We build three-pole vacuum contactors for motor control, and their contacts burn away in service. We need a contactor vacuum interrupter set, three like poles sold together, that an electrician can change on site.

1. Each pole carries and switches 265 A at up to 1000 V, 50 Hz. It breaks 2.1 kA itself. Behind a fuse, on a 10 kA supply, the shut contacts must not be thrown apart.
2. It withstands an 8 kV impulse when open. Live parts need 14 mm over surfaces and 8 mm through air, also between poles.
3. The set gives off at most 45 W.
4. Life is two million operations, with 1.5 mm of contact wear. Wear shows at a cover window 78 mm behind the fixed terminal's front face.
5. The contactor's forked lever needs the space from 107 to 119.5 mm behind that face, contacts shut; its prongs bear 14.5 mm each side of an axis, within 31.5 mm overall. It opens the contacts 2 mm and travels 2 mm on after new ones touch. It can push each pole with 190 N and pull with 100 N. At drop-out it strikes with 800 N.
6. Poles sit at 45 mm pitch, axes 45.5 mm above the terminal's foot. Housing grooves, which have their own play, take the fixed terminal (31 mm across, 7.5 mm wide, from 2 mm behind its front face) and the moving end (38 mm across, 6.5 mm high, at axis height).
7. The line strap takes one M8 screw from below. The flexible lead takes two M5 screws, 14.5 mm apart, from above.
8. Nothing may reach beyond 145 mm behind the front face or 87 mm above the foot.
9. Plastics must be rated V0.
10. We need 5,000 sets a year. We are a switchgear maker with one vacuum furnace and no labour for setting poles individually.

**Design reasoning**

**What the numbers ask for**

At 45 mm pitch with 8 mm of air, no live part may be wider than 37 mm. The heat limit is 15 W a pole, so its resistance may reach 15 / 265² = 214 µΩ. A 10 kA fault peaks near 17 kA. Through one contact spot of 0.25 mm radius it drives the contacts apart with about 10⁻⁷ × 17,000² × ln(10 / 0.25) = 107 N.

**Design decisions**

1. **Seal the motion with a bellows, sized by the lever's pull.** Air presses on its mean diameter of 31 mm with π/4 × 31² × 0.101 = 76 N and shuts the contacts. Stretched by the open stroke, the bellows adds an estimated 12 N, so the lever pulls about 88 N. A mean diameter of 38 mm would bring 115 N from air alone, over the 100 N allowed. The bellows is 316L, 35.5 mm outside and 26.5 mm inside, with seven folds 0.08 mm thick. The stroke is then 2 / 7 = 0.29 mm a fold with new contacts, and 3.5 / 7 = 0.5 mm after 1.5 mm of wear.

2. **Add a contact spring, because air alone loses to the fault.** Air gives only 76 N on shut contacts, less than 107 N. A spring of 2.1 mm wire, 21 mm outside, with 2.5 working coils has 81,500 × 2.1⁴ / (8 × 18.9³ × 2.5) = 11.7 N/mm. Pressed from 28 to 16.5 mm it starts at 135 N, and 2 mm of overtravel gives 158 N. The contacts then hold with about 230 N, and the lever needs less than its 190 N.

3. **Put that spring ahead of the fork.** Behind the fork, the same spring with its seat, slider web, washer and screw head would end at 119.5 + 0.8 + 16.5 + 2.5 + 7.2 = 146.5 mm, and 2 mm further back when open. That breaks the 145 mm limit. Ahead of it, the spring lies round the slider's hub, under the flange for the flexible lead.

4. **Let the lever push one piece and pull another.** It pushes a slider, which leaves a collar on the sleeve and compresses the spring. It pulls a yoke fixed to the stem. At drop-out the slider returns first, so the lever is already moving when it strikes the yoke, which helps to break small welds. The slider's hub meets the spring seat after 3 mm, at 170 N and before the spring is solid.

5. **Use a metal arc chamber and a short ceramic.** A ceramic tube round the contacts as well would be about twice as long, and would need a shield hung inside it to keep metal vapour off. A copper cup can take the vapour itself, so only 15 mm of alumina is needed for the 14 mm surface path. A stainless shield reaches 24 mm back from its flange and covers all the ceramic and the first 8 mm of the bellows. Its body clears ceramic and stem by 3 mm and the bellows by 2.5 mm, all more than the 2 mm contact gap.

6. **Make every seam of the vacuum wall a flat land.** Copper and alumina differ by about 0.28 mm on a 36 mm diameter between room and brazing heat. A fitted cylinder would open or bind, while flat faces slide and stay shut under a weight. Iron-nickel-cobalt rings 0.4 mm thick lie on both ends of the ceramic. Loose pilots only centre the stack.

7. **Size the copper for current.** The moving stem is 13 mm thick: 133 mm², and 104 mm² at the bottom of its thread, or 2.5 A/mm². The terminal angle is 4 mm thick and 25.4 mm wide at its leg, or 2.6 A/mm². Stem and angle meet on 189 mm² under about 4.2 kN (5 Nm on M6). Tungsten-copper contacts, 20 × 3 mm, take the arc.

8. **Clamp the fixed terminal on the stem.** Screwing the tube into the bar would leave its direction to chance. Brazing the bar on would put it through the furnace, where its tin would melt. A slit 19 mm bore closes on the stem with one M4 screw, which also passes through the stem and fixes its direction. A 23 mm shoulder sets the length and passes the closing push into the bar.

9. **Keep twist off the bellows.** Guide and slider have lugs in the housing grooves. The guide keys on two flats of the stem and holds the angle between its cheeks. Hexagons key the sleeve in angle, slider and yoke.

10. **Show wear directly.** As contacts burn, the shut stem stands further forward. A white flag on the guide's post, 78.5 mm above the foot, moves with it.

**Making 15,000 poles a year**

- Terminal bar: copper, sawn, milled, bored, slit and tinned. It has one section with ribs for the grooves.
- Stems: oxygen-free copper. The fixed one is turned from rod; the moving one is cold-headed, turned and milled.
- Chamber, shield, end cap, spring seat: deep-drawn, so each has one sheet thickness and rounded corners.
- Rings, angle, yoke: stamped. The yoke is C45, hardened for the lever's blow.
- Ceramic: pressed, fired and ground on its ends; the bore stays as fired.
- Contacts: pressed, fired and faced.
- Bellows: formed from thin tube, with flat cuffs.
- Guide, slider: moulded in glass-filled PBT, V0. The flag is polycarbonate, V0. All have draft.
- Sleeve: cold-headed, with a milled front tenon.
- Contact spring: coiled.

Bought: M6×55 and M4×30 screws, safety washers, M5 clinch nuts, wave washer. A 50 mm draw screw would not reach its thread with the spring uncompressed; the 55 mm one catches 2.3 mm with the angle pressed home on the stem.

**Assembly**

1. Braze the fixed end (stem, chamber, contact) and the moving end (stem, cap, bellows, rear ring) with a higher-melting filler.
2. Stand the moving end on its tail. Add ceramic, front ring, shield, moving contact and fixed end, then a weight.
3. Pump down and braze shut in one furnace run at about 800 °C.
4. Drill the fixed stem's cross hole in line with the moving stem's flats. Test the tube.
5. Add wave washer, guide, angle with nuts, seat, spring, slider, sleeve and yoke.
6. Hold the angle in a vise, leave the tube's front free, and tighten the draw screw to 5 Nm with thread-locker.
7. Snap on the flag. Push the bar against the shoulder and tighten its screw to 2.5 Nm.

**Check against the brief**

- 265 A: about 2.6 A/mm² in the angle's leg and 2.5 in the stem; temperature rise to be tested.
- Breaking 2.1 kA at 1000 V: to be tested.
- 10 kA fault: about 230 N against 107 N, and about 200 N after 1.5 mm of wear; to be tested.
- 8 kV across 2 mm of vacuum: to be tested.
- Surface path: met over the ceramic, 15 mm; between poles it runs over the housing, and over the lever, which touches the live yokes, to be tested. The lever must insulate, as a metal one would join the poles; until the buyer confirms this, the path between poles counts as missed. For a metal lever the yokes would have to be insulated from the stems, which the model doesn't have.
- Air across an open pole: met, 15 mm along the ceramic against 8 mm.
- Air between poles: missed until the play of the grooves is known. The chamber is no wider than the bellows, 35.5 mm; a 36.5 mm one would leave only 0.5 mm for play. The end cap is 36 mm wide, which gives the bellows' cuff more flat land inside the cap's round corner, and leaves 45 − 36 = 9 mm when centred. Its fit on the stem and the guide's play can put it 0.1 + 0.075 = 0.175 mm off the axis, so two caps keep 9 − 2 × 0.175 = 8.65 mm. The chamber still clears the contacts by 6.5 mm. The loose pilots can put rear ring and bellows 0.1 + 0.1 + 0.2 + 0.2 = 0.6 mm off the axis, and two such neighbours keep 45 − 35.5 − 2 × 0.6 = 8.3 mm, the least of all. That leaves each pole 0.15 mm for the grooves and the tolerances of its parts, which have to be added up from the buyer's housing drawing. If they take more, bellows and ceramic have to be redesigned narrower.
- 45 W: estimated at 36 W, mostly from contacts and joints; to be tested.
- Two million operations: bellows estimated at 2.7 million, at the 0.5 mm a fold of worn contacts; to be tested. The fatigue of the contact spring, between 135 and 158 N, and of the yoke under its repeated blows still has to be worked out.
- 1.5 mm of wear: met, with 0.5 mm of overtravel left. At 2 mm none is left, so the flag must be heeded.
- Wear at the window: flag centred 77.7 mm behind the face, against 78 mm. Whether 1.5 mm of movement can be read there depends on the window's size and marks, which the buyer has to give.
- Lever space and travel: met, 12.5 mm clear, 32 mm between the slider's horns for prongs 31.5 mm overall, with 3 mm of overtravel available. Push: met, 158 N. Pull: about 88 N, to be tested.
- 800 N blow: yoke at most about 470 MPa, hardened for it; to be tested.
- Pitch, axis height and grooves: met, 45 and 45.5 mm, with ribs 31 × 7.5 mm from 2 mm behind the face and lugs 38 × 6.5 mm at axis height.
- M8 and M5 threads: met. The clinch nuts allow only 4 Nm, and lead screws have 5 mm below the flange before they touch the slider.
- Room: met, 129.9 mm long when open and 78.5 mm high.
- V0 plastics: met.
- Site change: met with hand tools, but the line strap lifts out with the pole and is changed over on the bench.
- No setting: nothing is adjusted, as shoulders and the sleeve fix the lengths; the spread between poles is to be tested.
- 5,000 sets: the processes suit it; furnace capacity to be tested.

The tube has no getter, so its vacuum rests on clean parts and the furnace run. A leaking tube is scrapped.

I hold back the model's release until the air between poles and the lever's insulation are settled.

design.py (build123d, millimetres) builds the pieces and their assembly, and ends with product, the parts list, where each made piece names the folder of its shop programs. Its other words: bodies: what moves as one, the first standing still; joins: how the copies of a body hold; joints: a tree, each at 0 in the pose drawn; holds_by: the pair that keeps a setting, or hand, or load; flexible: thin and springy; stops: copies that meet at the end of a range; springs: their two ends; order: each copy with the way it comes from, and how far; show: about six seconds of the product at work; stands: false if it is held, hung or bolted down; mounted: what a wall, door or bench holds; part_of: the larger machine; yearly: how many are made in a year; spec: the ratings, loads, sizes and flows of such a product; tools: tool points with their payload; fills: oil, gas, sand, potting or vacuum in a vessel, not drawn.

FILE: design.py
"""Vacuum interrupter set for a three-pole contactor, 1000 V, 265 A, with the contacts shut."""
from math import cos, radians, sin, tan

from build123d import *


POLE_PITCH = 45
POLES = (-POLE_PITCH, 0, POLE_PITCH)
AXIS_H = 45.5  # tube axis above the foot of the bar
STROKE = 2  # contact gap when open
WIPE, WIPE_STOP = 2, 3  # overtravel of the slider on new contacts, and until its hub meets the spring seat
EDGE = 0.3  # chamfer of turned ends

# Terminal bar
BAR_W, BAR_T, BAR_H, BAR_R = 24, 16, 60, 1
BAR_TOP = BAR_H - AXIS_H
RIB_SPAN, RIB_T, RIB_Y = 31, 7.5, 2  # ribs for the grooves of the housing
BORE_D, BORE_CHAMFER, SLIT_W = 19, 0.4, 4
WELL_D, SINK_D = 8, 9  # counterbore of the clamp screw
WELL_DEPTH, CLAMP_HOLE = 3, 4.5
CLAMP_D, CLAMP_PITCH, CLAMP_L = 4, 0.7, 30  # ISO metric M4 at 2.5 Nm on a dry bore, through the stem into the lower jaw
CLAMP_TAP_L, CLAMP_DRILL_L = 35, 37.5  # from the top
CLAMP_WASHER = (7, 4.3, 0.5)  # outside, bore, thickness
# ISO metric M8 in the foot for the line terminal strap, which lifts out with the pole and is changed over on the bench
LINE_D, LINE_PITCH, LINE_TAP_L, LINE_DRILL_L = 8, 1.25, 14, 17

# Fixed stem and contacts
STEM_D, STEM_Y = BORE_D - 0.04, 0.5
SHOULDER_D, SHOULDER_L = 23, 2  # on the back of the bar: sets the pole's length and takes the closing blow
CROSS_D = CLAMP_HOLE  # drilled in the sealed tube, in line with the flats of the moving stem
BRAZE_GAP = 0.2  # on the diameter of a spigot, which clears its root radius, so that the shoulder seats and seals
NECK_D = 9  # hole in the chamber floor
CONTACT_D, CONTACT_T, CONTACT_CHAMFER = 20, 3, 0.5
RECESS_D, RECESS_L = 6, 1  # centres each contact
SPIGOT_D, SPIGOT_L = RECESS_D - BRAZE_GAP, 0.9

# Vacuum envelope: each seam of its wall is a flat land, which the weight on the stack keeps shut at brazing heat
CHAMBER_D, CHAMBER_L = 35.5, 16.5  # no wider than the bellows, for the air between poles
CHAMBER_T = 1.2
CORNER_R = 0.4  # inside the restruck corners of drawn pieces
TUBE_D, CERAMIC_L, BELLOWS_L, FOLDS, CAP_D, CAP_L = 35.5, 15, 15.5, 7, 36, 9
CERAMIC_BORE, CAP_T, RING_T = 27.5, 0.5, 0.4
BELLOWS_BORE, BELLOWS_PLY = 26.5, 0.08  # deep and thin enough for millions of strokes while the contacts burn away
BOSS_D, BOSS_H = BELLOWS_BORE - 2 * CORNER_R, 2  # leads the end cap into the bellows, clear of its folds and away from the braze
PILOT_D, PILOT_H = CERAMIC_BORE - 0.4, 1  # rear ring and shield centre in the ceramic's bore as fired
RING_BORE = PILOT_D + 2 * CORNER_R  # of the front ring, on the root of the shield's step
SHIELD_D, SHIELD_L, SHIELD_T, SHIELD_MOUTH_D, SHIELD_STEP = 21.5, 24, 0.4, 19, 2.5
SKIRT_D, SKIRT_H = CHAMBER_D - 2 * CHAMBER_T - 0.2, 3  # of the shield, centres the chamber

# Moving stem
ROD_D, TAIL_D, TAIL_FLATS = 13, 19, 16  # the tail's end face carries the current into the angle
SCREW_D, SCREW_PITCH, SCREW_L, SCREW_HOLE = 6, 1, 55, 6.6  # ISO metric M6 at 5 Nm
TAP_L, TAP_DRILL_L = 16.5, 19.5

# Guide and wear flag
DRAFT = 0.5
WALL, WEB, ROOT_R = 2, 2.5, 0.5
GUIDE_D, GUIDE_T, GUIDE_L, RIM_GAP = 34.5, 4, 15, 0.4
GUIDE_CORE_D, GUIDE_HUB_D, GUIDE_HUB_L, GUIDE_PLAY = 29, 23, 5.5, 0.15
WAVE_D, WAVE_BORE, WAVE_T, WAVE_H = 23.6, 19.6, 0.3, 0.9  # wave washer, 1.8 high when free: holds the guide against the angle
CHEEK_SPAN, CHEEK_H = 29.5, 16.5
LUG_SPAN, LUG_H = 38, 6.5  # the lugs run in the grooves of the housing
POST_W, POST_D, POST_TOP, POST_R = 6, 5, 32, 0.8
FLAG_W, FLAG_D, FLAG_H = 8.5, 7.6, 7
FLAG_PLAY, TONGUE_SLIT = 0.2, 1  # the flag's back wall is a tongue that snaps over a barb
TONGUE_GRIP = 0.1  # by which the tongue's tip presses the flag against the post
KEY_W, KEY_D = 1, 2.2  # a rebate in one corner of the post takes the flag one way round only
BARB_W, BARB_H, BARB_L, BARB_DROP = 1.6, 0.4, 2.5, 5.5  # on the back of the post
VANE_W, VANE_L, VANE_T = 9.5, 17.5, 1

# Terminal angle
ANGLE_W, ANGLE_L, ANGLE_TOP, ANGLE_T = 28.5, 25, 20, 4
ANGLE_R = 4
KNEE = ANGLE_TOP - ANGLE_T - ANGLE_R  # where the bend begins
LEG_W, LEG_R = CHEEK_SPAN - 2 * WALL - 0.1, 7  # keys between the cheeks of the guide
LEAD_D, LEAD_SPAN, LEAD_Z, LEAD_HOLE, LEAD_SINK_D = 5, 14.5, 18.5, 5.3, 5.8  # two ISO metric M5 for the flexible lead, 4 Nm at most
NUT_D, NUT_H, NUT_SHANK_D, NUT_SHANK_L, NUT_SEAT_L = 8.7, 2, 6.4, 0.9, 1.2  # clinch nuts under the flange

# Drive coupling
SPRING_D, SPRING_WIRE = 21, 2.1
SPRING_COILS, SPRING_FREE = 2.5, 28  # solid at 12.6 at most, which leaves the reserve of EN 13906 at the full wipe
SEAT_D, SEAT_H, SEAT_T = 23.6, 2.5, 0.8
SHANK_AF, SHANK_L, COLLAR_D, COLLAR_L, BARREL_D, BARREL_L = 10.5, 19, 14.5, 2.5, 12, 15  # sleeve, whose hexagon keys the slider
TENON_AF, TENON_HOLE, FRONT_TENON_L, REAR_TENON_L = 8.4, 8.5, 3, 1  # hexagons that centre and key the sleeve in angle and yoke
SLIDER_D, SLIDER_RIM, SLIDER_CHEEK, SLIDER_LUG = 29.5, 6, 10, 11  # lengths ahead of its back
SLIDER_TOP = 11  # leaves room for the nuts and the tips of the lead's screws
SLIDER_CORE_D, SLIDER_HUB_D, SLIDER_HUB_L, SLIDER_PLAY = 24, 15.5, SHANK_L - WIPE_STOP, 0.25
PAD_H, HORN_H, HORN_W = 2.5, 4.5, 3  # the lever bears on the pads, between the horns
NOSE_L, NOSE_H, NOSE_R = 3.5, 4.5, 12  # lead-in of the slider's lugs
YOKE_W, YOKE_H, YOKE_DEPTH, YOKE_T, YOKE_R, YOKE_TAPER = 33.5, 18, 5, 1.2, 1.8, 5
TAB_H, NOTCH_W, NOTCH_DEPTH = 8, 1.8, 0.7  # at the ends of the yoke
DRAW_WASHER = (12.2, 6.1, 1.2)  # outside, bore, thickness

# Stations along the tube axis, from the face of the bar
CHAMBER_Y = BAR_T + SHOULDER_L
CONTACT_Y = CHAMBER_Y + CHAMBER_T
ROD_Y = CONTACT_Y + 2 * CONTACT_T
FRONT_RING_Y = CHAMBER_Y + CHAMBER_L
CERAMIC_Y = FRONT_RING_Y + RING_T
TIP_Y = FRONT_RING_Y + SHIELD_L
BELLOWS_Y = CERAMIC_Y + CERAMIC_L + RING_T
CAP_Y = BELLOWS_Y + BELLOWS_L
TAIL_Y = CAP_Y - BOSS_H + CAP_T
GUIDE_Y = CAP_Y + CAP_L + RIM_GAP
ANGLE_Y = GUIDE_Y + GUIDE_HUB_L
SEAT_Y = ANGLE_Y + ANGLE_T
SPRING_Y = SEAT_Y + SEAT_T
SLIDER_Y = SPRING_Y + SHANK_L
YOKE_Y = SLIDER_Y + BARREL_L
SCREW_Y = YOKE_Y + YOKE_T + DRAW_WASHER[2]
STEM_L, ROD_L, TAIL_L, SPRING_L = CHAMBER_Y - STEM_Y, ANGLE_Y - ROD_Y, ANGLE_Y - TAIL_Y, SHANK_L - WEB
GUIDE_NECK_L = GUIDE_Y - TAIL_Y - WAVE_H

UP = (Align.CENTER, Align.CENTER, Align.MIN)
DOWN = (Align.CENTER, Align.CENTER, Align.MAX)
OUTWARD = (Align.CENTER, Align.MIN)


def make_bar():
    """Upright, with the origin where the tube axis leaves its face."""
    with BuildPart() as bar:
        with BuildSketch(Plane.XY.offset(-AXIS_H)) as section:
            Rectangle(BAR_W, BAR_T, align=OUTWARD)
            with Locations((0, RIB_Y)):
                Rectangle(RIB_SPAN, RIB_T, align=OUTWARD)
            rows, columns = section.vertices().group_by(Axis.Y), section.vertices().group_by(Axis.X)
            fillet(rows[0] + rows[-1] + columns[0] + columns[-1], BAR_R)
        extrude(amount=BAR_H)
        with Locations(Plane.XZ, Plane.ZX.offset(BAR_T)):
            CounterSinkHole(BORE_D / 2, BORE_D / 2 + BORE_CHAMFER, BAR_T, 90)
        with Locations((RIB_SPAN / 2, BAR_T / 2, 0)):
            Box(RIB_SPAN, BAR_T, SLIT_W, mode=Mode.SUBTRACT)
        with Locations((0, BAR_T / 2, BAR_TOP)):
            CounterSinkHole(WELL_D / 2, SINK_D / 2, WELL_DEPTH, 90)
            Hole(CLAMP_HOLE / 2, BAR_TOP)
            Hole(CLAMP_D / 2, CLAMP_TAP_L)
            Hole((CLAMP_D - CLAMP_PITCH) / 2, CLAMP_DRILL_L)
        with Locations(Plane((0, BAR_T / 2, -AXIS_H), z_dir=(0, 0, -1))):
            CounterSinkHole(LINE_D / 2, SINK_D / 2, LINE_TAP_L, 90)
            Hole((LINE_D - LINE_PITCH) / 2, LINE_DRILL_L)
    return bar.part


def make_fixed_stem():
    with BuildPart() as stem:
        Cylinder(STEM_D / 2, STEM_L, align=UP)
        chamfer(stem.edges().sort_by(Axis.Z)[0], EDGE)
        with Locations((0, 0, STEM_L)):
            Cylinder(SHOULDER_D / 2, SHOULDER_L, align=DOWN)
        Cylinder((NECK_D - BRAZE_GAP) / 2, STEM_L + CHAMBER_T, align=UP)
        Cylinder(SPIGOT_D / 2, STEM_L + CHAMBER_T + SPIGOT_L, align=UP)
        with Locations(Plane.XZ.shift_origin((0, 0, BAR_T / 2 - STEM_Y))):
            Hole(CROSS_D / 2)
    return stem.part


def make_contact():
    with BuildPart() as contact:
        Cylinder(CONTACT_D / 2, CONTACT_T, align=UP)
        chamfer(contact.edges().sort_by(Axis.Z)[-1], CONTACT_CHAMFER)
        Cylinder(RECESS_D / 2, RECESS_L, align=UP, mode=Mode.SUBTRACT)
    return contact.part


def drawn(outside, wall):
    """A round shell of sheet. Its outside steps outward and upward in turn, as (radius, z) from the hole in its floor."""
    inside = [(x - wall, z + wall) for x, z in outside]
    (x, z), (before, _) = outside[-1], outside[-2]
    inside[0], inside[-1] = (outside[0][0], wall), (x - wall, z) if x == before else (x, z + wall)
    with BuildPart() as shell:
        with BuildSketch(Plane.XZ) as section:
            Polygon(*outside, *inside[::-1], align=None)
            for k in range(1, len(outside) - 1):
                back, throat = (outside[k], inside[k]) if k % 2 else (inside[k], outside[k])
                fillet(section.vertices().sort_by_distance(back)[0], CORNER_R + wall)
                fillet(section.vertices().sort_by_distance(throat)[0], CORNER_R)
        revolve(axis=Axis.Z)
    return shell.part


def drawn_cup(d, height, wall, hole):
    return drawn([(hole / 2, 0), (d / 2, 0), (d / 2, height)], wall)


def tube(d, bore, length):
    with BuildPart() as piece:
        Cylinder(d / 2, length, align=UP)
        Hole(bore / 2)
    return piece.part


def make_chamber():
    return drawn_cup(CHAMBER_D, CHAMBER_L, CHAMBER_T, NECK_D)


def make_front_ring():
    return tube(CHAMBER_D, RING_BORE, RING_T)


def make_shield():
    """Its tip lies on z = 0; a step enters the ceramic, the flange lies on the front ring, and the skirt enters the chamber."""
    step = SHIELD_L - SHIELD_STEP
    return drawn([(SHIELD_MOUTH_D / 2, 0), (SHIELD_D / 2, 0), (SHIELD_D / 2, step), (PILOT_D / 2, step), (PILOT_D / 2, SHIELD_L),
                  (SKIRT_D / 2, SHIELD_L), (SKIRT_D / 2, SHIELD_L + SKIRT_H)], SHIELD_T)


def make_insulator(stock=0):
    """As fired, it has stock on both ends."""
    with BuildPart() as insulator:
        Cylinder(TUBE_D / 2, CERAMIC_L + 2 * stock, align=UP)
        Hole(CERAMIC_BORE / 2)
        chamfer(insulator.edges().filter_by(GeomType.CIRCLE).group_by(SortBy.RADIUS)[0], EDGE + stock)
    return insulator.part


def make_rear_ring():
    """The face for the bellows lies on z = 0; the collar enters the ceramic."""
    with BuildPart() as ring:
        Cylinder(TUBE_D / 2, RING_T, align=UP)
        Cylinder(PILOT_D / 2, RING_T + PILOT_H, align=UP)
        Hole((PILOT_D - RING_T) / 2)
    return ring.part


def make_bellows():
    return tube(TUBE_D, BELLOWS_BORE, BELLOWS_L)


def make_cap():
    return drawn([((ROD_D + BRAZE_GAP) / 2, 0), (BOSS_D / 2, 0), (BOSS_D / 2, BOSS_H), (CAP_D / 2, BOSS_H), (CAP_D / 2, BOSS_H + CAP_L)], CAP_T)


def make_moving_stem():
    with BuildPart() as stem:
        with Locations((0, 0, ROD_L)):
            Cylinder(TAIL_D / 2, TAIL_L, align=DOWN)
        chamfer(stem.edges().sort_by(Axis.Z)[-1], EDGE)
        with BuildSketch(Plane.XY.offset(ROD_L)):
            add(pair(TAIL_FLATS, 2 * TAIL_D, TAIL_D))
        extrude(amount=-TAIL_L, mode=Mode.SUBTRACT)
        Cylinder(ROD_D / 2, ROD_L, align=UP)
        Cylinder(SPIGOT_D / 2, SPIGOT_L, align=DOWN)
        with Locations((0, 0, ROD_L)):
            Hole(SCREW_D / 2, TAP_L)
            Hole((SCREW_D - SCREW_PITCH) / 2, TAP_DRILL_L)
    return stem.part


def make_wave_washer():
    """Three waves, at its working height."""
    def wave(d):
        turns, rise = [radians(angle) for angle in range(0, 360, 10)], (WAVE_H - WAVE_T) / 2
        return Edge.make_spline([(d / 2 * cos(a), d / 2 * sin(a), rise + rise * cos(3 * a)) for a in turns], periodic=True)

    with BuildPart() as washer:
        extrude(Face.make_surface_from_curves(wave(WAVE_BORE), wave(WAVE_D)), WAVE_T, dir=(0, 0, 1))
    return washer.part


def hexagon(across_flats):
    with BuildSketch() as shape:
        RegularPolygon(across_flats / 2, 6, major_radius=False)
    return shape.sketch


def pair(inner, outer, height):
    """Two rectangles, one on each side of the axis, between an inner and an outer span."""
    with BuildSketch() as both:
        with GridLocations((inner + outer) / 2, 0, 2, 1):
            Rectangle((outer - inner) / 2, height)
    return both.sketch


def round_roots(piece, z, hub_d):
    """Rounds the foot of a hub where it stands on the web at z."""
    feet = piece.edges().filter_by_position(Axis.Z, z - 0.01, z + 0.01).filter_by(GeomType.CIRCLE)
    fillet(feet.filter_by(lambda edge: edge.radius < hub_d / 2), ROOT_R)


def make_guide():
    """The front of its collar lies on z = 0, the post points along y."""
    inner, catch = CHEEK_SPAN - 2 * WALL, POST_TOP - BARB_DROP
    with BuildPart() as guide:
        with BuildSketch():
            Circle(GUIDE_D / 2)
        extrude(amount=GUIDE_T, taper=DRAFT)
        with BuildSketch():
            RectangleRounded(POST_W, POST_TOP, POST_R, align=OUTWARD)
        extrude(amount=POST_D, taper=DRAFT)
        with BuildSketch(Plane.YZ):
            Polygon((catch, POST_D), (catch + BARB_L, POST_D), (catch + BARB_H, POST_D + BARB_H), (catch, POST_D + BARB_H), align=None)
        extrude(amount=BARB_W / 2, both=True)
        with Locations((-POST_W / 2, POST_TOP, POST_D)):
            Box(2 * KEY_W, 2 * (FLAG_H + FLAG_PLAY), 2 * KEY_D, mode=Mode.SUBTRACT)
        with BuildSketch(Plane.XY.offset(WEB)):  # cored from behind
            Circle(GUIDE_CORE_D / 2)
            Rectangle(POST_W - 2 * WALL, POST_TOP - FLAG_H, align=OUTWARD)
        extrude(amount=POST_D, taper=-DRAFT, mode=Mode.SUBTRACT)
        with BuildSketch():
            add(pair(inner, CHEEK_SPAN, CHEEK_H))
            add(pair(inner, LUG_SPAN, LUG_H))
        extrude(amount=GUIDE_L, taper=DRAFT)
        with BuildSketch(Plane.XY.offset(WEB)):  # the lugs are hollow toward the axis
            add(pair(inner - WALL, LUG_SPAN - 2 * WALL, LUG_H - 2 * WALL))
        extrude(amount=GUIDE_L, taper=-DRAFT, mode=Mode.SUBTRACT)
        with BuildSketch():
            Circle(GUIDE_HUB_D / 2)
        extrude(amount=GUIDE_HUB_L, taper=DRAFT)
        round_roots(guide, WEB, GUIDE_HUB_D)
        with BuildSketch():  # reaches into the end cap
            Circle(GUIDE_HUB_D / 2)
        extrude(amount=-GUIDE_NECK_L, taper=DRAFT)
        with BuildSketch() as bore:  # keys on the flats of the stem
            Circle((TAIL_D + GUIDE_PLAY) / 2)
            Rectangle(TAIL_FLATS + GUIDE_PLAY, GUIDE_HUB_D, mode=Mode.INTERSECT)
        extrude(amount=GUIDE_HUB_L, taper=-DRAFT, mode=Mode.SUBTRACT)
        extrude(bore.sketch, -GUIDE_NECK_L, taper=-DRAFT, mode=Mode.SUBTRACT)
    return guide.part


def window(length):
    """The room for the barb, from the post's back through the flag's tongue."""
    with BuildPart() as room:
        with Locations((0, POST_D / 2, BARB_L / 2 - BARB_DROP)):
            Box(BARB_W + 2 * FLAG_PLAY, length, BARB_L + 2 * FLAG_PLAY, align=(*OUTWARD, Align.CENTER))
    return room.part


def make_flag():
    """Upright, with the origin on top of the post."""
    with BuildPart() as flag:
        with BuildSketch():
            RectangleRounded(FLAG_W, FLAG_D, POST_R)
        extrude(amount=-FLAG_H, taper=DRAFT)
        with BuildSketch():  # socket, a slit on each side of the tongue, and the key
            with Locations((0, -POST_D / 2)):
                Rectangle(POST_W + FLAG_PLAY, POST_D + FLAG_PLAY / 2, align=OUTWARD)
            with GridLocations(POST_W + FLAG_PLAY - TONGUE_SLIT, 0, 2, 1):
                Rectangle(TONGUE_SLIT, FLAG_D, align=OUTWARD)
            with Locations((POST_W / 2, POST_D / 2 - KEY_D + FLAG_PLAY)):
                Rectangle(2 * (KEY_W - FLAG_PLAY), KEY_W, align=OUTWARD, mode=Mode.SUBTRACT)
        extrude(amount=-FLAG_H, taper=-DRAFT, mode=Mode.SUBTRACT)
        with BuildSketch(Plane.YZ):  # pad on the tongue's tip
            back, pad = POST_D / 2 + FLAG_PLAY, POST_D / 2 - TONGUE_GRIP
            Polygon((back, -FLAG_H), (pad, 2 * EDGE - FLAG_H), (pad, -BARB_DROP - FLAG_PLAY), (back, -BARB_DROP - FLAG_PLAY), align=None)
        extrude(amount=BARB_W / 2, both=True)
        add(window(FLAG_D), mode=Mode.SUBTRACT)
        Box(VANE_W, VANE_L, VANE_T, align=UP)
    return flag.part


def make_angle():
    """The face on the stem lies on z = 0, the flange is toward y."""
    step, under = (ANGLE_W - LEG_W) / 2, ANGLE_TOP - ANGLE_T
    with BuildPart() as angle:
        with BuildSketch(Plane.YZ) as section:
            Polygon((0, 0), (ANGLE_TOP, 0), (ANGLE_TOP, ANGLE_L), (under, ANGLE_L), (under, ANGLE_T), (0, ANGLE_T), align=None)
            fillet(section.vertices().sort_by_distance((ANGLE_TOP, 0))[0], ANGLE_R + ANGLE_T)
            fillet(section.vertices().sort_by_distance((under, ANGLE_T))[0], ANGLE_R)
        extrude(amount=ANGLE_W / 2, both=True)
        split(bisect_by=Plane.ZX.offset(KNEE))
        with BuildSketch() as leg:
            Polygon((-ANGLE_W / 2, KNEE), (-LEG_W / 2, KNEE - step), (-LEG_W / 2, -LEG_W / 2),
                    (LEG_W / 2, -LEG_W / 2), (LEG_W / 2, KNEE - step), (ANGLE_W / 2, KNEE), align=None)
            fillet(leg.vertices().group_by(Axis.Y)[0], LEG_R)
            add(hexagon(TENON_HOLE), mode=Mode.SUBTRACT)
        extrude(amount=ANGLE_T)
        with Locations(Plane((0, ANGLE_TOP, LEAD_Z), x_dir=(1, 0, 0), z_dir=(0, 1, 0))):
            with GridLocations(LEAD_SPAN, 0, 2, 1):
                CounterSinkHole(LEAD_HOLE / 2, LEAD_SINK_D / 2, ANGLE_T, 90)
                with Locations((0, 0, -ANGLE_T)):
                    Cylinder(NUT_SHANK_D / 2, NUT_SEAT_L, align=UP, mode=Mode.SUBTRACT)
    return angle.part


def make_lead_nut():
    """Self-clinching, M5."""
    with BuildPart() as nut:
        Cylinder(NUT_D / 2, NUT_H, align=UP)
        Cylinder(NUT_SHANK_D / 2, NUT_SHANK_L, align=DOWN)
        Hole(LEAD_D / 2)
    return nut.part


def make_seat():
    with BuildPart() as seat:
        add(drawn_cup(SEAT_D, SEAT_H, SEAT_T, SCREW_HOLE))
        extrude(hexagon(TENON_HOLE), SEAT_T, mode=Mode.SUBTRACT)
    return seat.part


def make_spring():
    return tube(SPRING_D, SPRING_D - 2 * SPRING_WIRE, SPRING_L)


def make_sleeve():
    """The shoulder on the spring seat lies on z = 0."""
    with BuildPart() as sleeve:
        extrude(hexagon(SHANK_AF), SHANK_L)
        with Locations((0, 0, SHANK_L)):
            Cylinder(COLLAR_D / 2, COLLAR_L, align=UP)
            Cylinder(BARREL_D / 2, BARREL_L, align=UP)
        extrude(Pos(0, 0, -FRONT_TENON_L) * hexagon(TENON_AF), FRONT_TENON_L + SHANK_L + BARREL_L + REAR_TENON_L)
        Hole(SCREW_HOLE / 2)
    return sleeve.part


def make_slider():
    """Its back lies on z = 0, the spring sits toward -z."""
    inner, lean = CHEEK_SPAN - 2 * WALL, tan(radians(DRAFT))
    horn = LUG_SPAN / 2 - HORN_W
    side = [(NOSE_H / 2, -SLIDER_LUG), *((LUG_H / 2 - lean * abs(z), z) for z in (NOSE_L - SLIDER_LUG, 0, HORN_H))]
    plan = [*((LUG_SPAN / 2 - lean * abs(z), z) for z in (-SLIDER_LUG, 0, HORN_H)), *((horn + lean * z, z) for z in (HORN_H, PAD_H)),
            *((inner / 2 + lean * abs(z), z) for z in (PAD_H, 0, -SLIDER_LUG))]
    with BuildPart() as slider:
        with BuildSketch(Plane.XZ):  # lugs, from above and from the side
            Polygon(*plan, align=None)
            mirror(about=Plane.YZ)
        extrude(amount=LUG_H, both=True)
        with BuildSketch(Plane.YZ) as profile:
            Polygon(*side, *((-y, z) for y, z in side[::-1]), align=None)
            fillet(profile.vertices().group_by(Axis.Y)[1], NOSE_R)
        extrude(amount=LUG_SPAN, both=True, mode=Mode.INTERSECT)
        extrude(pair(inner, CHEEK_SPAN, CHEEK_H), -SLIDER_CHEEK, taper=DRAFT)
        for cheek, pad in zip(pair(inner, CHEEK_SPAN, CHEEK_H).faces(), pair(inner + 2 * lean * PAD_H, CHEEK_SPAN - 2 * lean * PAD_H, NOSE_H).faces()):
            loft([cheek, Pos(0, 0, PAD_H) * pad], ruled=True)  # ramps behind the cheeks
        with BuildSketch():
            Circle(SLIDER_D / 2)
            Rectangle(inner + WALL, CHEEK_H)
            split(bisect_by=Plane.XZ.offset(-SLIDER_TOP))
        extrude(amount=-SLIDER_RIM, taper=DRAFT)
        with BuildSketch(Plane.XY.offset(-WEB)):  # spring pocket and hollow lugs
            Circle(SLIDER_CORE_D / 2)
            Rectangle(LUG_SPAN - 2 * WALL, LUG_H - 2 * WALL)
        extrude(amount=-SLIDER_LUG, taper=-DRAFT, mode=Mode.SUBTRACT)
        with BuildSketch():
            Circle(SLIDER_HUB_D / 2)
        extrude(amount=-SLIDER_HUB_L, taper=DRAFT)
        round_roots(slider, -WEB, SLIDER_HUB_D)
        extrude(hexagon(SHANK_AF + SLIDER_PLAY), -SLIDER_HUB_L, taper=-DRAFT, mode=Mode.SUBTRACT)
    return slider.part


def make_yoke():
    """The face that the lever pulls on lies on z = 0."""
    end, bend = YOKE_W / 2, YOKE_R + YOKE_T
    with BuildPart() as yoke:
        with BuildSketch(Plane.YZ) as section:
            Rectangle(YOKE_H, YOKE_DEPTH, align=OUTWARD)
            fillet(section.vertices().group_by(Axis.Y)[0], bend)
            with Locations((0, YOKE_T)):
                RectangleRounded(YOKE_H - 2 * YOKE_T, 2 * YOKE_DEPTH, YOKE_R, align=OUTWARD, mode=Mode.SUBTRACT)
        extrude(amount=end, both=True)
        with BuildSketch(Plane.XZ):
            Polygon((-end, 0), (end, 0), (end, bend), (end - YOKE_TAPER, YOKE_DEPTH), (YOKE_TAPER - end, YOKE_DEPTH), (-end, bend), align=None)
        extrude(amount=YOKE_H, both=True, mode=Mode.INTERSECT)
        with BuildSketch():
            add(hexagon(TENON_HOLE))
            with GridLocations(YOKE_W, TAB_H + NOTCH_W, 2, 2):
                Rectangle(2 * NOTCH_DEPTH, NOTCH_W)
        extrude(amount=YOKE_T, mode=Mode.SUBTRACT)
    return yoke.part


def make_screw():
    """ISO 4762 M6."""
    head_d, key, socket = 10, 5, 3.3
    with BuildPart() as screw:
        Cylinder(SCREW_D / 2, SCREW_L, align=DOWN)
        Cylinder(head_d / 2, SCREW_D, align=UP)
        extrude(Pos(0, 0, SCREW_D) * hexagon(key), -socket, mode=Mode.SUBTRACT)
    return screw.part


def make_clamp_screw():
    """ISO 7380 M4."""
    head_d, head_h, rim, crown_d, key, socket = 7.6, 2.2, 0.4, 3.2, 2.5, 1.3
    with BuildPart() as screw:
        with BuildSketch(Plane.XZ):
            with BuildLine():
                Polyline((crown_d / 2, head_h), (0, head_h), (0, 0), (head_d / 2, 0), (head_d / 2, rim))
                RadiusArc((crown_d / 2, head_h), (head_d / 2, rim), CLAMP_D)
            make_face()
        revolve(axis=Axis.Z)
        Cylinder(CLAMP_D / 2, CLAMP_L, align=DOWN)
        extrude(Pos(0, 0, head_h) * hexagon(key), -socket, mode=Mode.SUBTRACT)
    return screw.part


def on_axes(y, way=1):
    """A place at station y on each pole's axis, with z to the rear (1) or the front (-1), and y up."""
    return [Plane((x, y, AXIS_H), x_dir=(-way, 0, 0), z_dir=(0, way, 0)).location for x in POLES]


def upright(y, above):
    return [Pos(x, y, AXIS_H + above) for x in POLES]


def under_flanges():
    return [place * Pos(x, 0, 0) * Rot(180, 0, 0) for place in upright(ANGLE_Y + LEAD_Z, ANGLE_TOP - ANGLE_T) for x in (-LEAD_SPAN / 2, LEAD_SPAN / 2)]


def copies(piece, places):
    return [place * piece for place in places]


REAR, FRONT, TOP, BOTTOM = [0, 1, 0], [0, -1, 0], [0, 0, 1], [0, 0, -1]
NUMBERS = (1, 2, 3)
BRAZED = (("Fixed stem", "Arc chamber"), ("Fixed contact", "Fixed stem"), ("Fixed contact", "Arc chamber"), ("Arc chamber", "Front ring"),
          ("Vapour shield", "Front ring"), ("Front ring", "Insulator"), ("Rear ring", "Insulator"), ("Bellows", "Rear ring"), ("Bellows", "End cap"),
          ("End cap", "Moving stem"), ("Moving contact", "Moving stem"))
MOVING = ("Moving stem", "Moving contact", "End cap", "Wave washer", "Guide", "Wear flag", "Terminal angle", "Spring seat", "Sleeve", "Yoke", "Draw washer", "Draw screw")


def lead_nuts(n):
    return [f"Lead nut-{2 * n - 1}", f"Lead nut-{2 * n}"]


def pole_order(n):
    """Both ends are brazed first, then the tube is stacked and brazed shut in a vacuum furnace, then fitted out."""
    def put(way, travel, *names):
        return [{"put": [f"{name}-{n}"], "from": way, "travel": travel} for name in names]

    def group(name, way, travel, steps):
        return [{"group": f"{name} {n}", "steps": steps}, {"put": [f"@{name} {n}"], "from": way, "travel": travel}]

    # A ring of silver-copper foil melts in each brazed joint (with palladium in the two ends, which then stay solid); it is no piece here
    fixed_end = put(REAR, 25, "Fixed stem", "Arc chamber", "Fixed contact")
    moving_end = put(FRONT, 50, "Moving stem", "End cap", "Bellows", "Rear ring")  # on a mandrel that centres bellows and ring round the stem
    # The stack stands on its tail, each piece on a pilot, with a weight on top that holds the contacts shut
    stack = [*group("moving end", FRONT, 50, moving_end), *put(FRONT, 40, "Insulator", "Front ring", "Vapour shield", "Moving contact"),
             *group("fixed end", FRONT, 25, fixed_end)]
    angle = [*put(BOTTOM, 10, "Terminal angle"), {"put": lead_nuts(n), "from": BOTTOM, "travel": 35}]
    # The draw screw is tightened with the angle in a vise and the tube's front end free, so that no torque passes through the bellows
    steps = [*group("tube", FRONT, 50, stack), *put(REAR, 30, "Wave washer", "Guide"), *group("angle", REAR, 30, angle),
             *put(REAR, 30, "Spring seat", "Contact spring", "Slider", "Sleeve", "Yoke", "Draw washer"),
             *put(REAR, 65, "Draw screw"), *put(TOP, 15, "Wear flag"), *put(FRONT, 25, "Terminal bar"), *put(TOP, 40, "Clamp washer", "Clamp screw")]
    return group("pole", TOP, 100, steps)


def made(folder, material, finish):
    return {"folder": folder, "material": material, "finish": finish}


def safety_washer(size, grams):
    outside, bore, thickness = size
    return {"bought": f"serrated conical safety washer {bore} x {outside} x {thickness}", "material": "spring steel", "finish": "blackened steel", "grams": grams}


product = {
    "name": "Vacuum interrupter set for a three-pole contactor",
    "yearly": 5000,
    "part_of": "vacuum contactor",
    "stands": False,
    "mounted": [f"Terminal bar-{n}" for n in NUMBERS],
    "pieces": {
        "Terminal bar": made("bar", "copper ETP", "tin"),
        "Fixed stem": made("fixed_stem", "copper OFHC", "copper"),
        "Arc chamber": made("chamber", "copper OFHC", "copper"),
        "Fixed contact": made("contact", "tungsten-copper contact", "copper"),
        "Moving contact": made("contact", "tungsten-copper contact", "copper"),
        "Front ring": made("front_ring", "nickel alloy Kovar", "steel"),
        "Vapour shield": made("shield", "stainless steel 304L", "stainless steel"),
        "Insulator": made("insulator", "ceramic Al2O3", "white ceramic"),
        "Rear ring": made("rear_ring", "nickel alloy Kovar", "steel"),
        "Bellows": made("bellows", "stainless steel 316L", "stainless steel"),
        "End cap": made("cap", "stainless steel 304L", "stainless steel"),
        "Moving stem": made("moving_stem", "copper OFHC", "copper"),
        "Guide": made("guide", "PBT-GF30 V0", "#c4a845 plastic"),
        "Wear flag": made("flag", "PC V0", "white plastic"),
        "Terminal angle": made("angle", "copper ETP", "silver"),
        "Spring seat": made("seat", "steel DC01", "zinc steel"),
        "Contact spring": made("spring", "spring steel", "blackened steel"),
        "Slider": made("slider", "PBT-GF30 V0", "#c4a845 plastic"),
        "Sleeve": made("sleeve", "cold-heading steel C10C", "zinc steel"),
        "Yoke": made("yoke", "steel C45", "nickel"),
        "Wave washer": {"bought": f"wave spring washer for bearing 609, {WAVE_D} x {WAVE_BORE} x {WAVE_T}, 35 N", "material": "spring steel", "finish": "bright steel",
                        "grams": 0.3, "flexible": True},
        "Lead nut": {"bought": f"CLINCH M{LEAD_D}", "finish": "zinc steel"},
        "Draw washer": safety_washer(DRAW_WASHER, 0.8),
        "Draw screw": {"bought": f"ISO4762 M{SCREW_D}x{SCREW_L}", "finish": "zinc steel"},
        "Clamp washer": safety_washer(CLAMP_WASHER, 0.1),
        "Clamp screw": {"bought": f"ISO7380 M{CLAMP_D}x{CLAMP_L}", "finish": "blackened steel"},
    },
    "bodies": {"frame": [f"Terminal bar-{n}" for n in NUMBERS],
               **{f"stem {n}": [f"{name}-{n}" for name in MOVING] + lead_nuts(n) for n in NUMBERS},
               **{f"slider {n}": [f"Slider-{n}"] for n in NUMBERS}},
    "joins": [*([f"{a}-{n}", f"{b}-{n}", "braze"] for a, b in BRAZED for n in NUMBERS),
              *([nut, f"Terminal angle-{n}", "press"] for n in NUMBERS for nut in lead_nuts(n)),
              *([f"Terminal bar-{n}", f"Fixed stem-{n}", "clamp"] for n in NUMBERS),
              *([f"Wear flag-{n}", f"Guide-{n}", "snap"] for n in NUMBERS)],
    # Air pressure shuts the contacts. The contactor's lever opens them and ends that stroke, and its grooves guide the lugs against turning
    "joints": [joint for n, x in zip(NUMBERS, POLES) for joint in (
        {"name": f"open {n}", "type": "slide", "on": "frame", "moves": f"stem {n}", "at": [x, GUIDE_Y, AXIS_H], "axis": REAR, "range": [0, STROKE], "holds_by": "load"},
        {"name": f"wipe {n}", "type": "slide", "on": f"stem {n}", "moves": f"slider {n}", "at": [x, SLIDER_Y, AXIS_H], "axis": FRONT, "range": [0, WIPE_STOP]})],
    "stops": [stop for n in NUMBERS for stop in (
        {"joint": f"open {n}", "at": 0, "between": [f"Moving contact-{n}", f"Fixed contact-{n}"]},
        {"joint": f"wipe {n}", "at": 0, "between": [f"Slider-{n}", f"Sleeve-{n}"]},
        {"joint": f"wipe {n}", "at": WIPE_STOP, "between": [f"Slider-{n}", f"Spring seat-{n}"]})],
    "springs": [spring for n, x in zip(NUMBERS, POLES) for spring in (
        {"copy": f"Bellows-{n}", "from": ["frame", [x, BELLOWS_Y, AXIS_H]], "to": [f"stem {n}", [x, CAP_Y, AXIS_H]]},
        {"copy": f"Contact spring-{n}", "from": [f"stem {n}", [x, SPRING_Y, AXIS_H]], "to": [f"slider {n}", [x, SPRING_Y + SPRING_L, AXIS_H]]})],
    "spec": {"volts": 1000, "amps": 265, "hz": 50, "ka": 10, "bil_kv": 8, "watts_lost": 36, "cooling": "AN", "ip": "IP00", "grams": 1570,
             "size": [2 * POLE_PITCH + LUG_SPAN, SCREW_Y + SCREW_D, AXIS_H + POST_TOP + VANE_T],
             "mates": [*([f"Terminal bar-{n}", f"M{LINE_D}"] for n in NUMBERS), *([nut, f"M{LEAD_D}"] for n in NUMBERS for nut in lead_nuts(n)),
                       ["Terminal bar-1", "housing groove"], ["Guide-1", "housing groove"], ["Yoke-1", "drive lever"]],
             "swap": {"pull": TOP, "grip": "Terminal bar-2", "live": False, "tools": True},  # each pole is lifted out by its own bar
             # The lever's blow at drop-out, and the contact spring at the slider's stop
             "loads": [{"on": f"{name}-{n}", "newtons": newtons, "way": way} for name, newtons, way in (("Yoke", 800, REAR), ("Slider", 175, FRONT)) for n in NUMBERS]},
    "fills": [{"in": f"Arc chamber-{n}", "of": "vacuum", "litres": 0.025} for n in NUMBERS],  # the whole tube, up to the end cap
    "order": [step for n in NUMBERS for step in pole_order(n)],
    "show": [{"move": {f"{joint} {n}": to for n in NUMBERS}, "seconds": 1}
             for joint, to in (("open", STROKE), ("open", 0), ("wipe", WIPE), ("wipe", 0), ("open", STROKE), ("open", 0))],
}

if __name__ == "__main__":
    assembly = Compound(children=[
        *copies(make_bar(), upright(0, 0)),  # Terminal bar
        *copies(tube(*CLAMP_WASHER), upright(BAR_T / 2, BAR_TOP - WELL_DEPTH)),  # Clamp washer
        *copies(make_clamp_screw(), upright(BAR_T / 2, BAR_TOP - WELL_DEPTH + CLAMP_WASHER[2])),  # Clamp screw
        *copies(make_fixed_stem(), on_axes(STEM_Y)),  # Fixed stem
        *copies(make_chamber(), on_axes(CHAMBER_Y)),  # Arc chamber
        *copies(make_contact(), on_axes(CONTACT_Y)),  # Fixed contact
        *copies(make_contact(), on_axes(ROD_Y, -1)),  # Moving contact
        *copies(make_front_ring(), on_axes(FRONT_RING_Y)),  # Front ring
        *copies(make_shield(), on_axes(TIP_Y, -1)),  # Vapour shield
        *copies(make_insulator(), on_axes(CERAMIC_Y)),  # Insulator
        *copies(make_rear_ring(), on_axes(BELLOWS_Y, -1)),  # Rear ring
        *copies(make_bellows(), on_axes(BELLOWS_Y)),  # Bellows
        *copies(make_cap(), on_axes(CAP_Y - BOSS_H)),  # End cap
        *copies(make_moving_stem(), on_axes(ROD_Y)),  # Moving stem
        *copies(make_wave_washer(), on_axes(TAIL_Y)),  # Wave washer
        *copies(make_guide(), on_axes(GUIDE_Y)),  # Guide
        *copies(make_flag(), upright(GUIDE_Y + POST_D / 2, POST_TOP)),  # Wear flag
        *copies(make_angle(), on_axes(ANGLE_Y)),  # Terminal angle
        *copies(make_lead_nut(), under_flanges()),  # Lead nut
        *copies(make_seat(), on_axes(SEAT_Y)),  # Spring seat
        *copies(make_spring(), on_axes(SPRING_Y)),  # Contact spring
        *copies(make_slider(), on_axes(SLIDER_Y)),  # Slider
        *copies(make_sleeve(), on_axes(SPRING_Y)),  # Sleeve
        *copies(make_yoke(), on_axes(YOKE_Y)),  # Yoke
        *copies(tube(*DRAW_WASHER), on_axes(YOKE_Y + YOKE_T)),  # Draw washer
        *copies(make_screw(), on_axes(SCREW_Y)),  # Draw screw
    ])
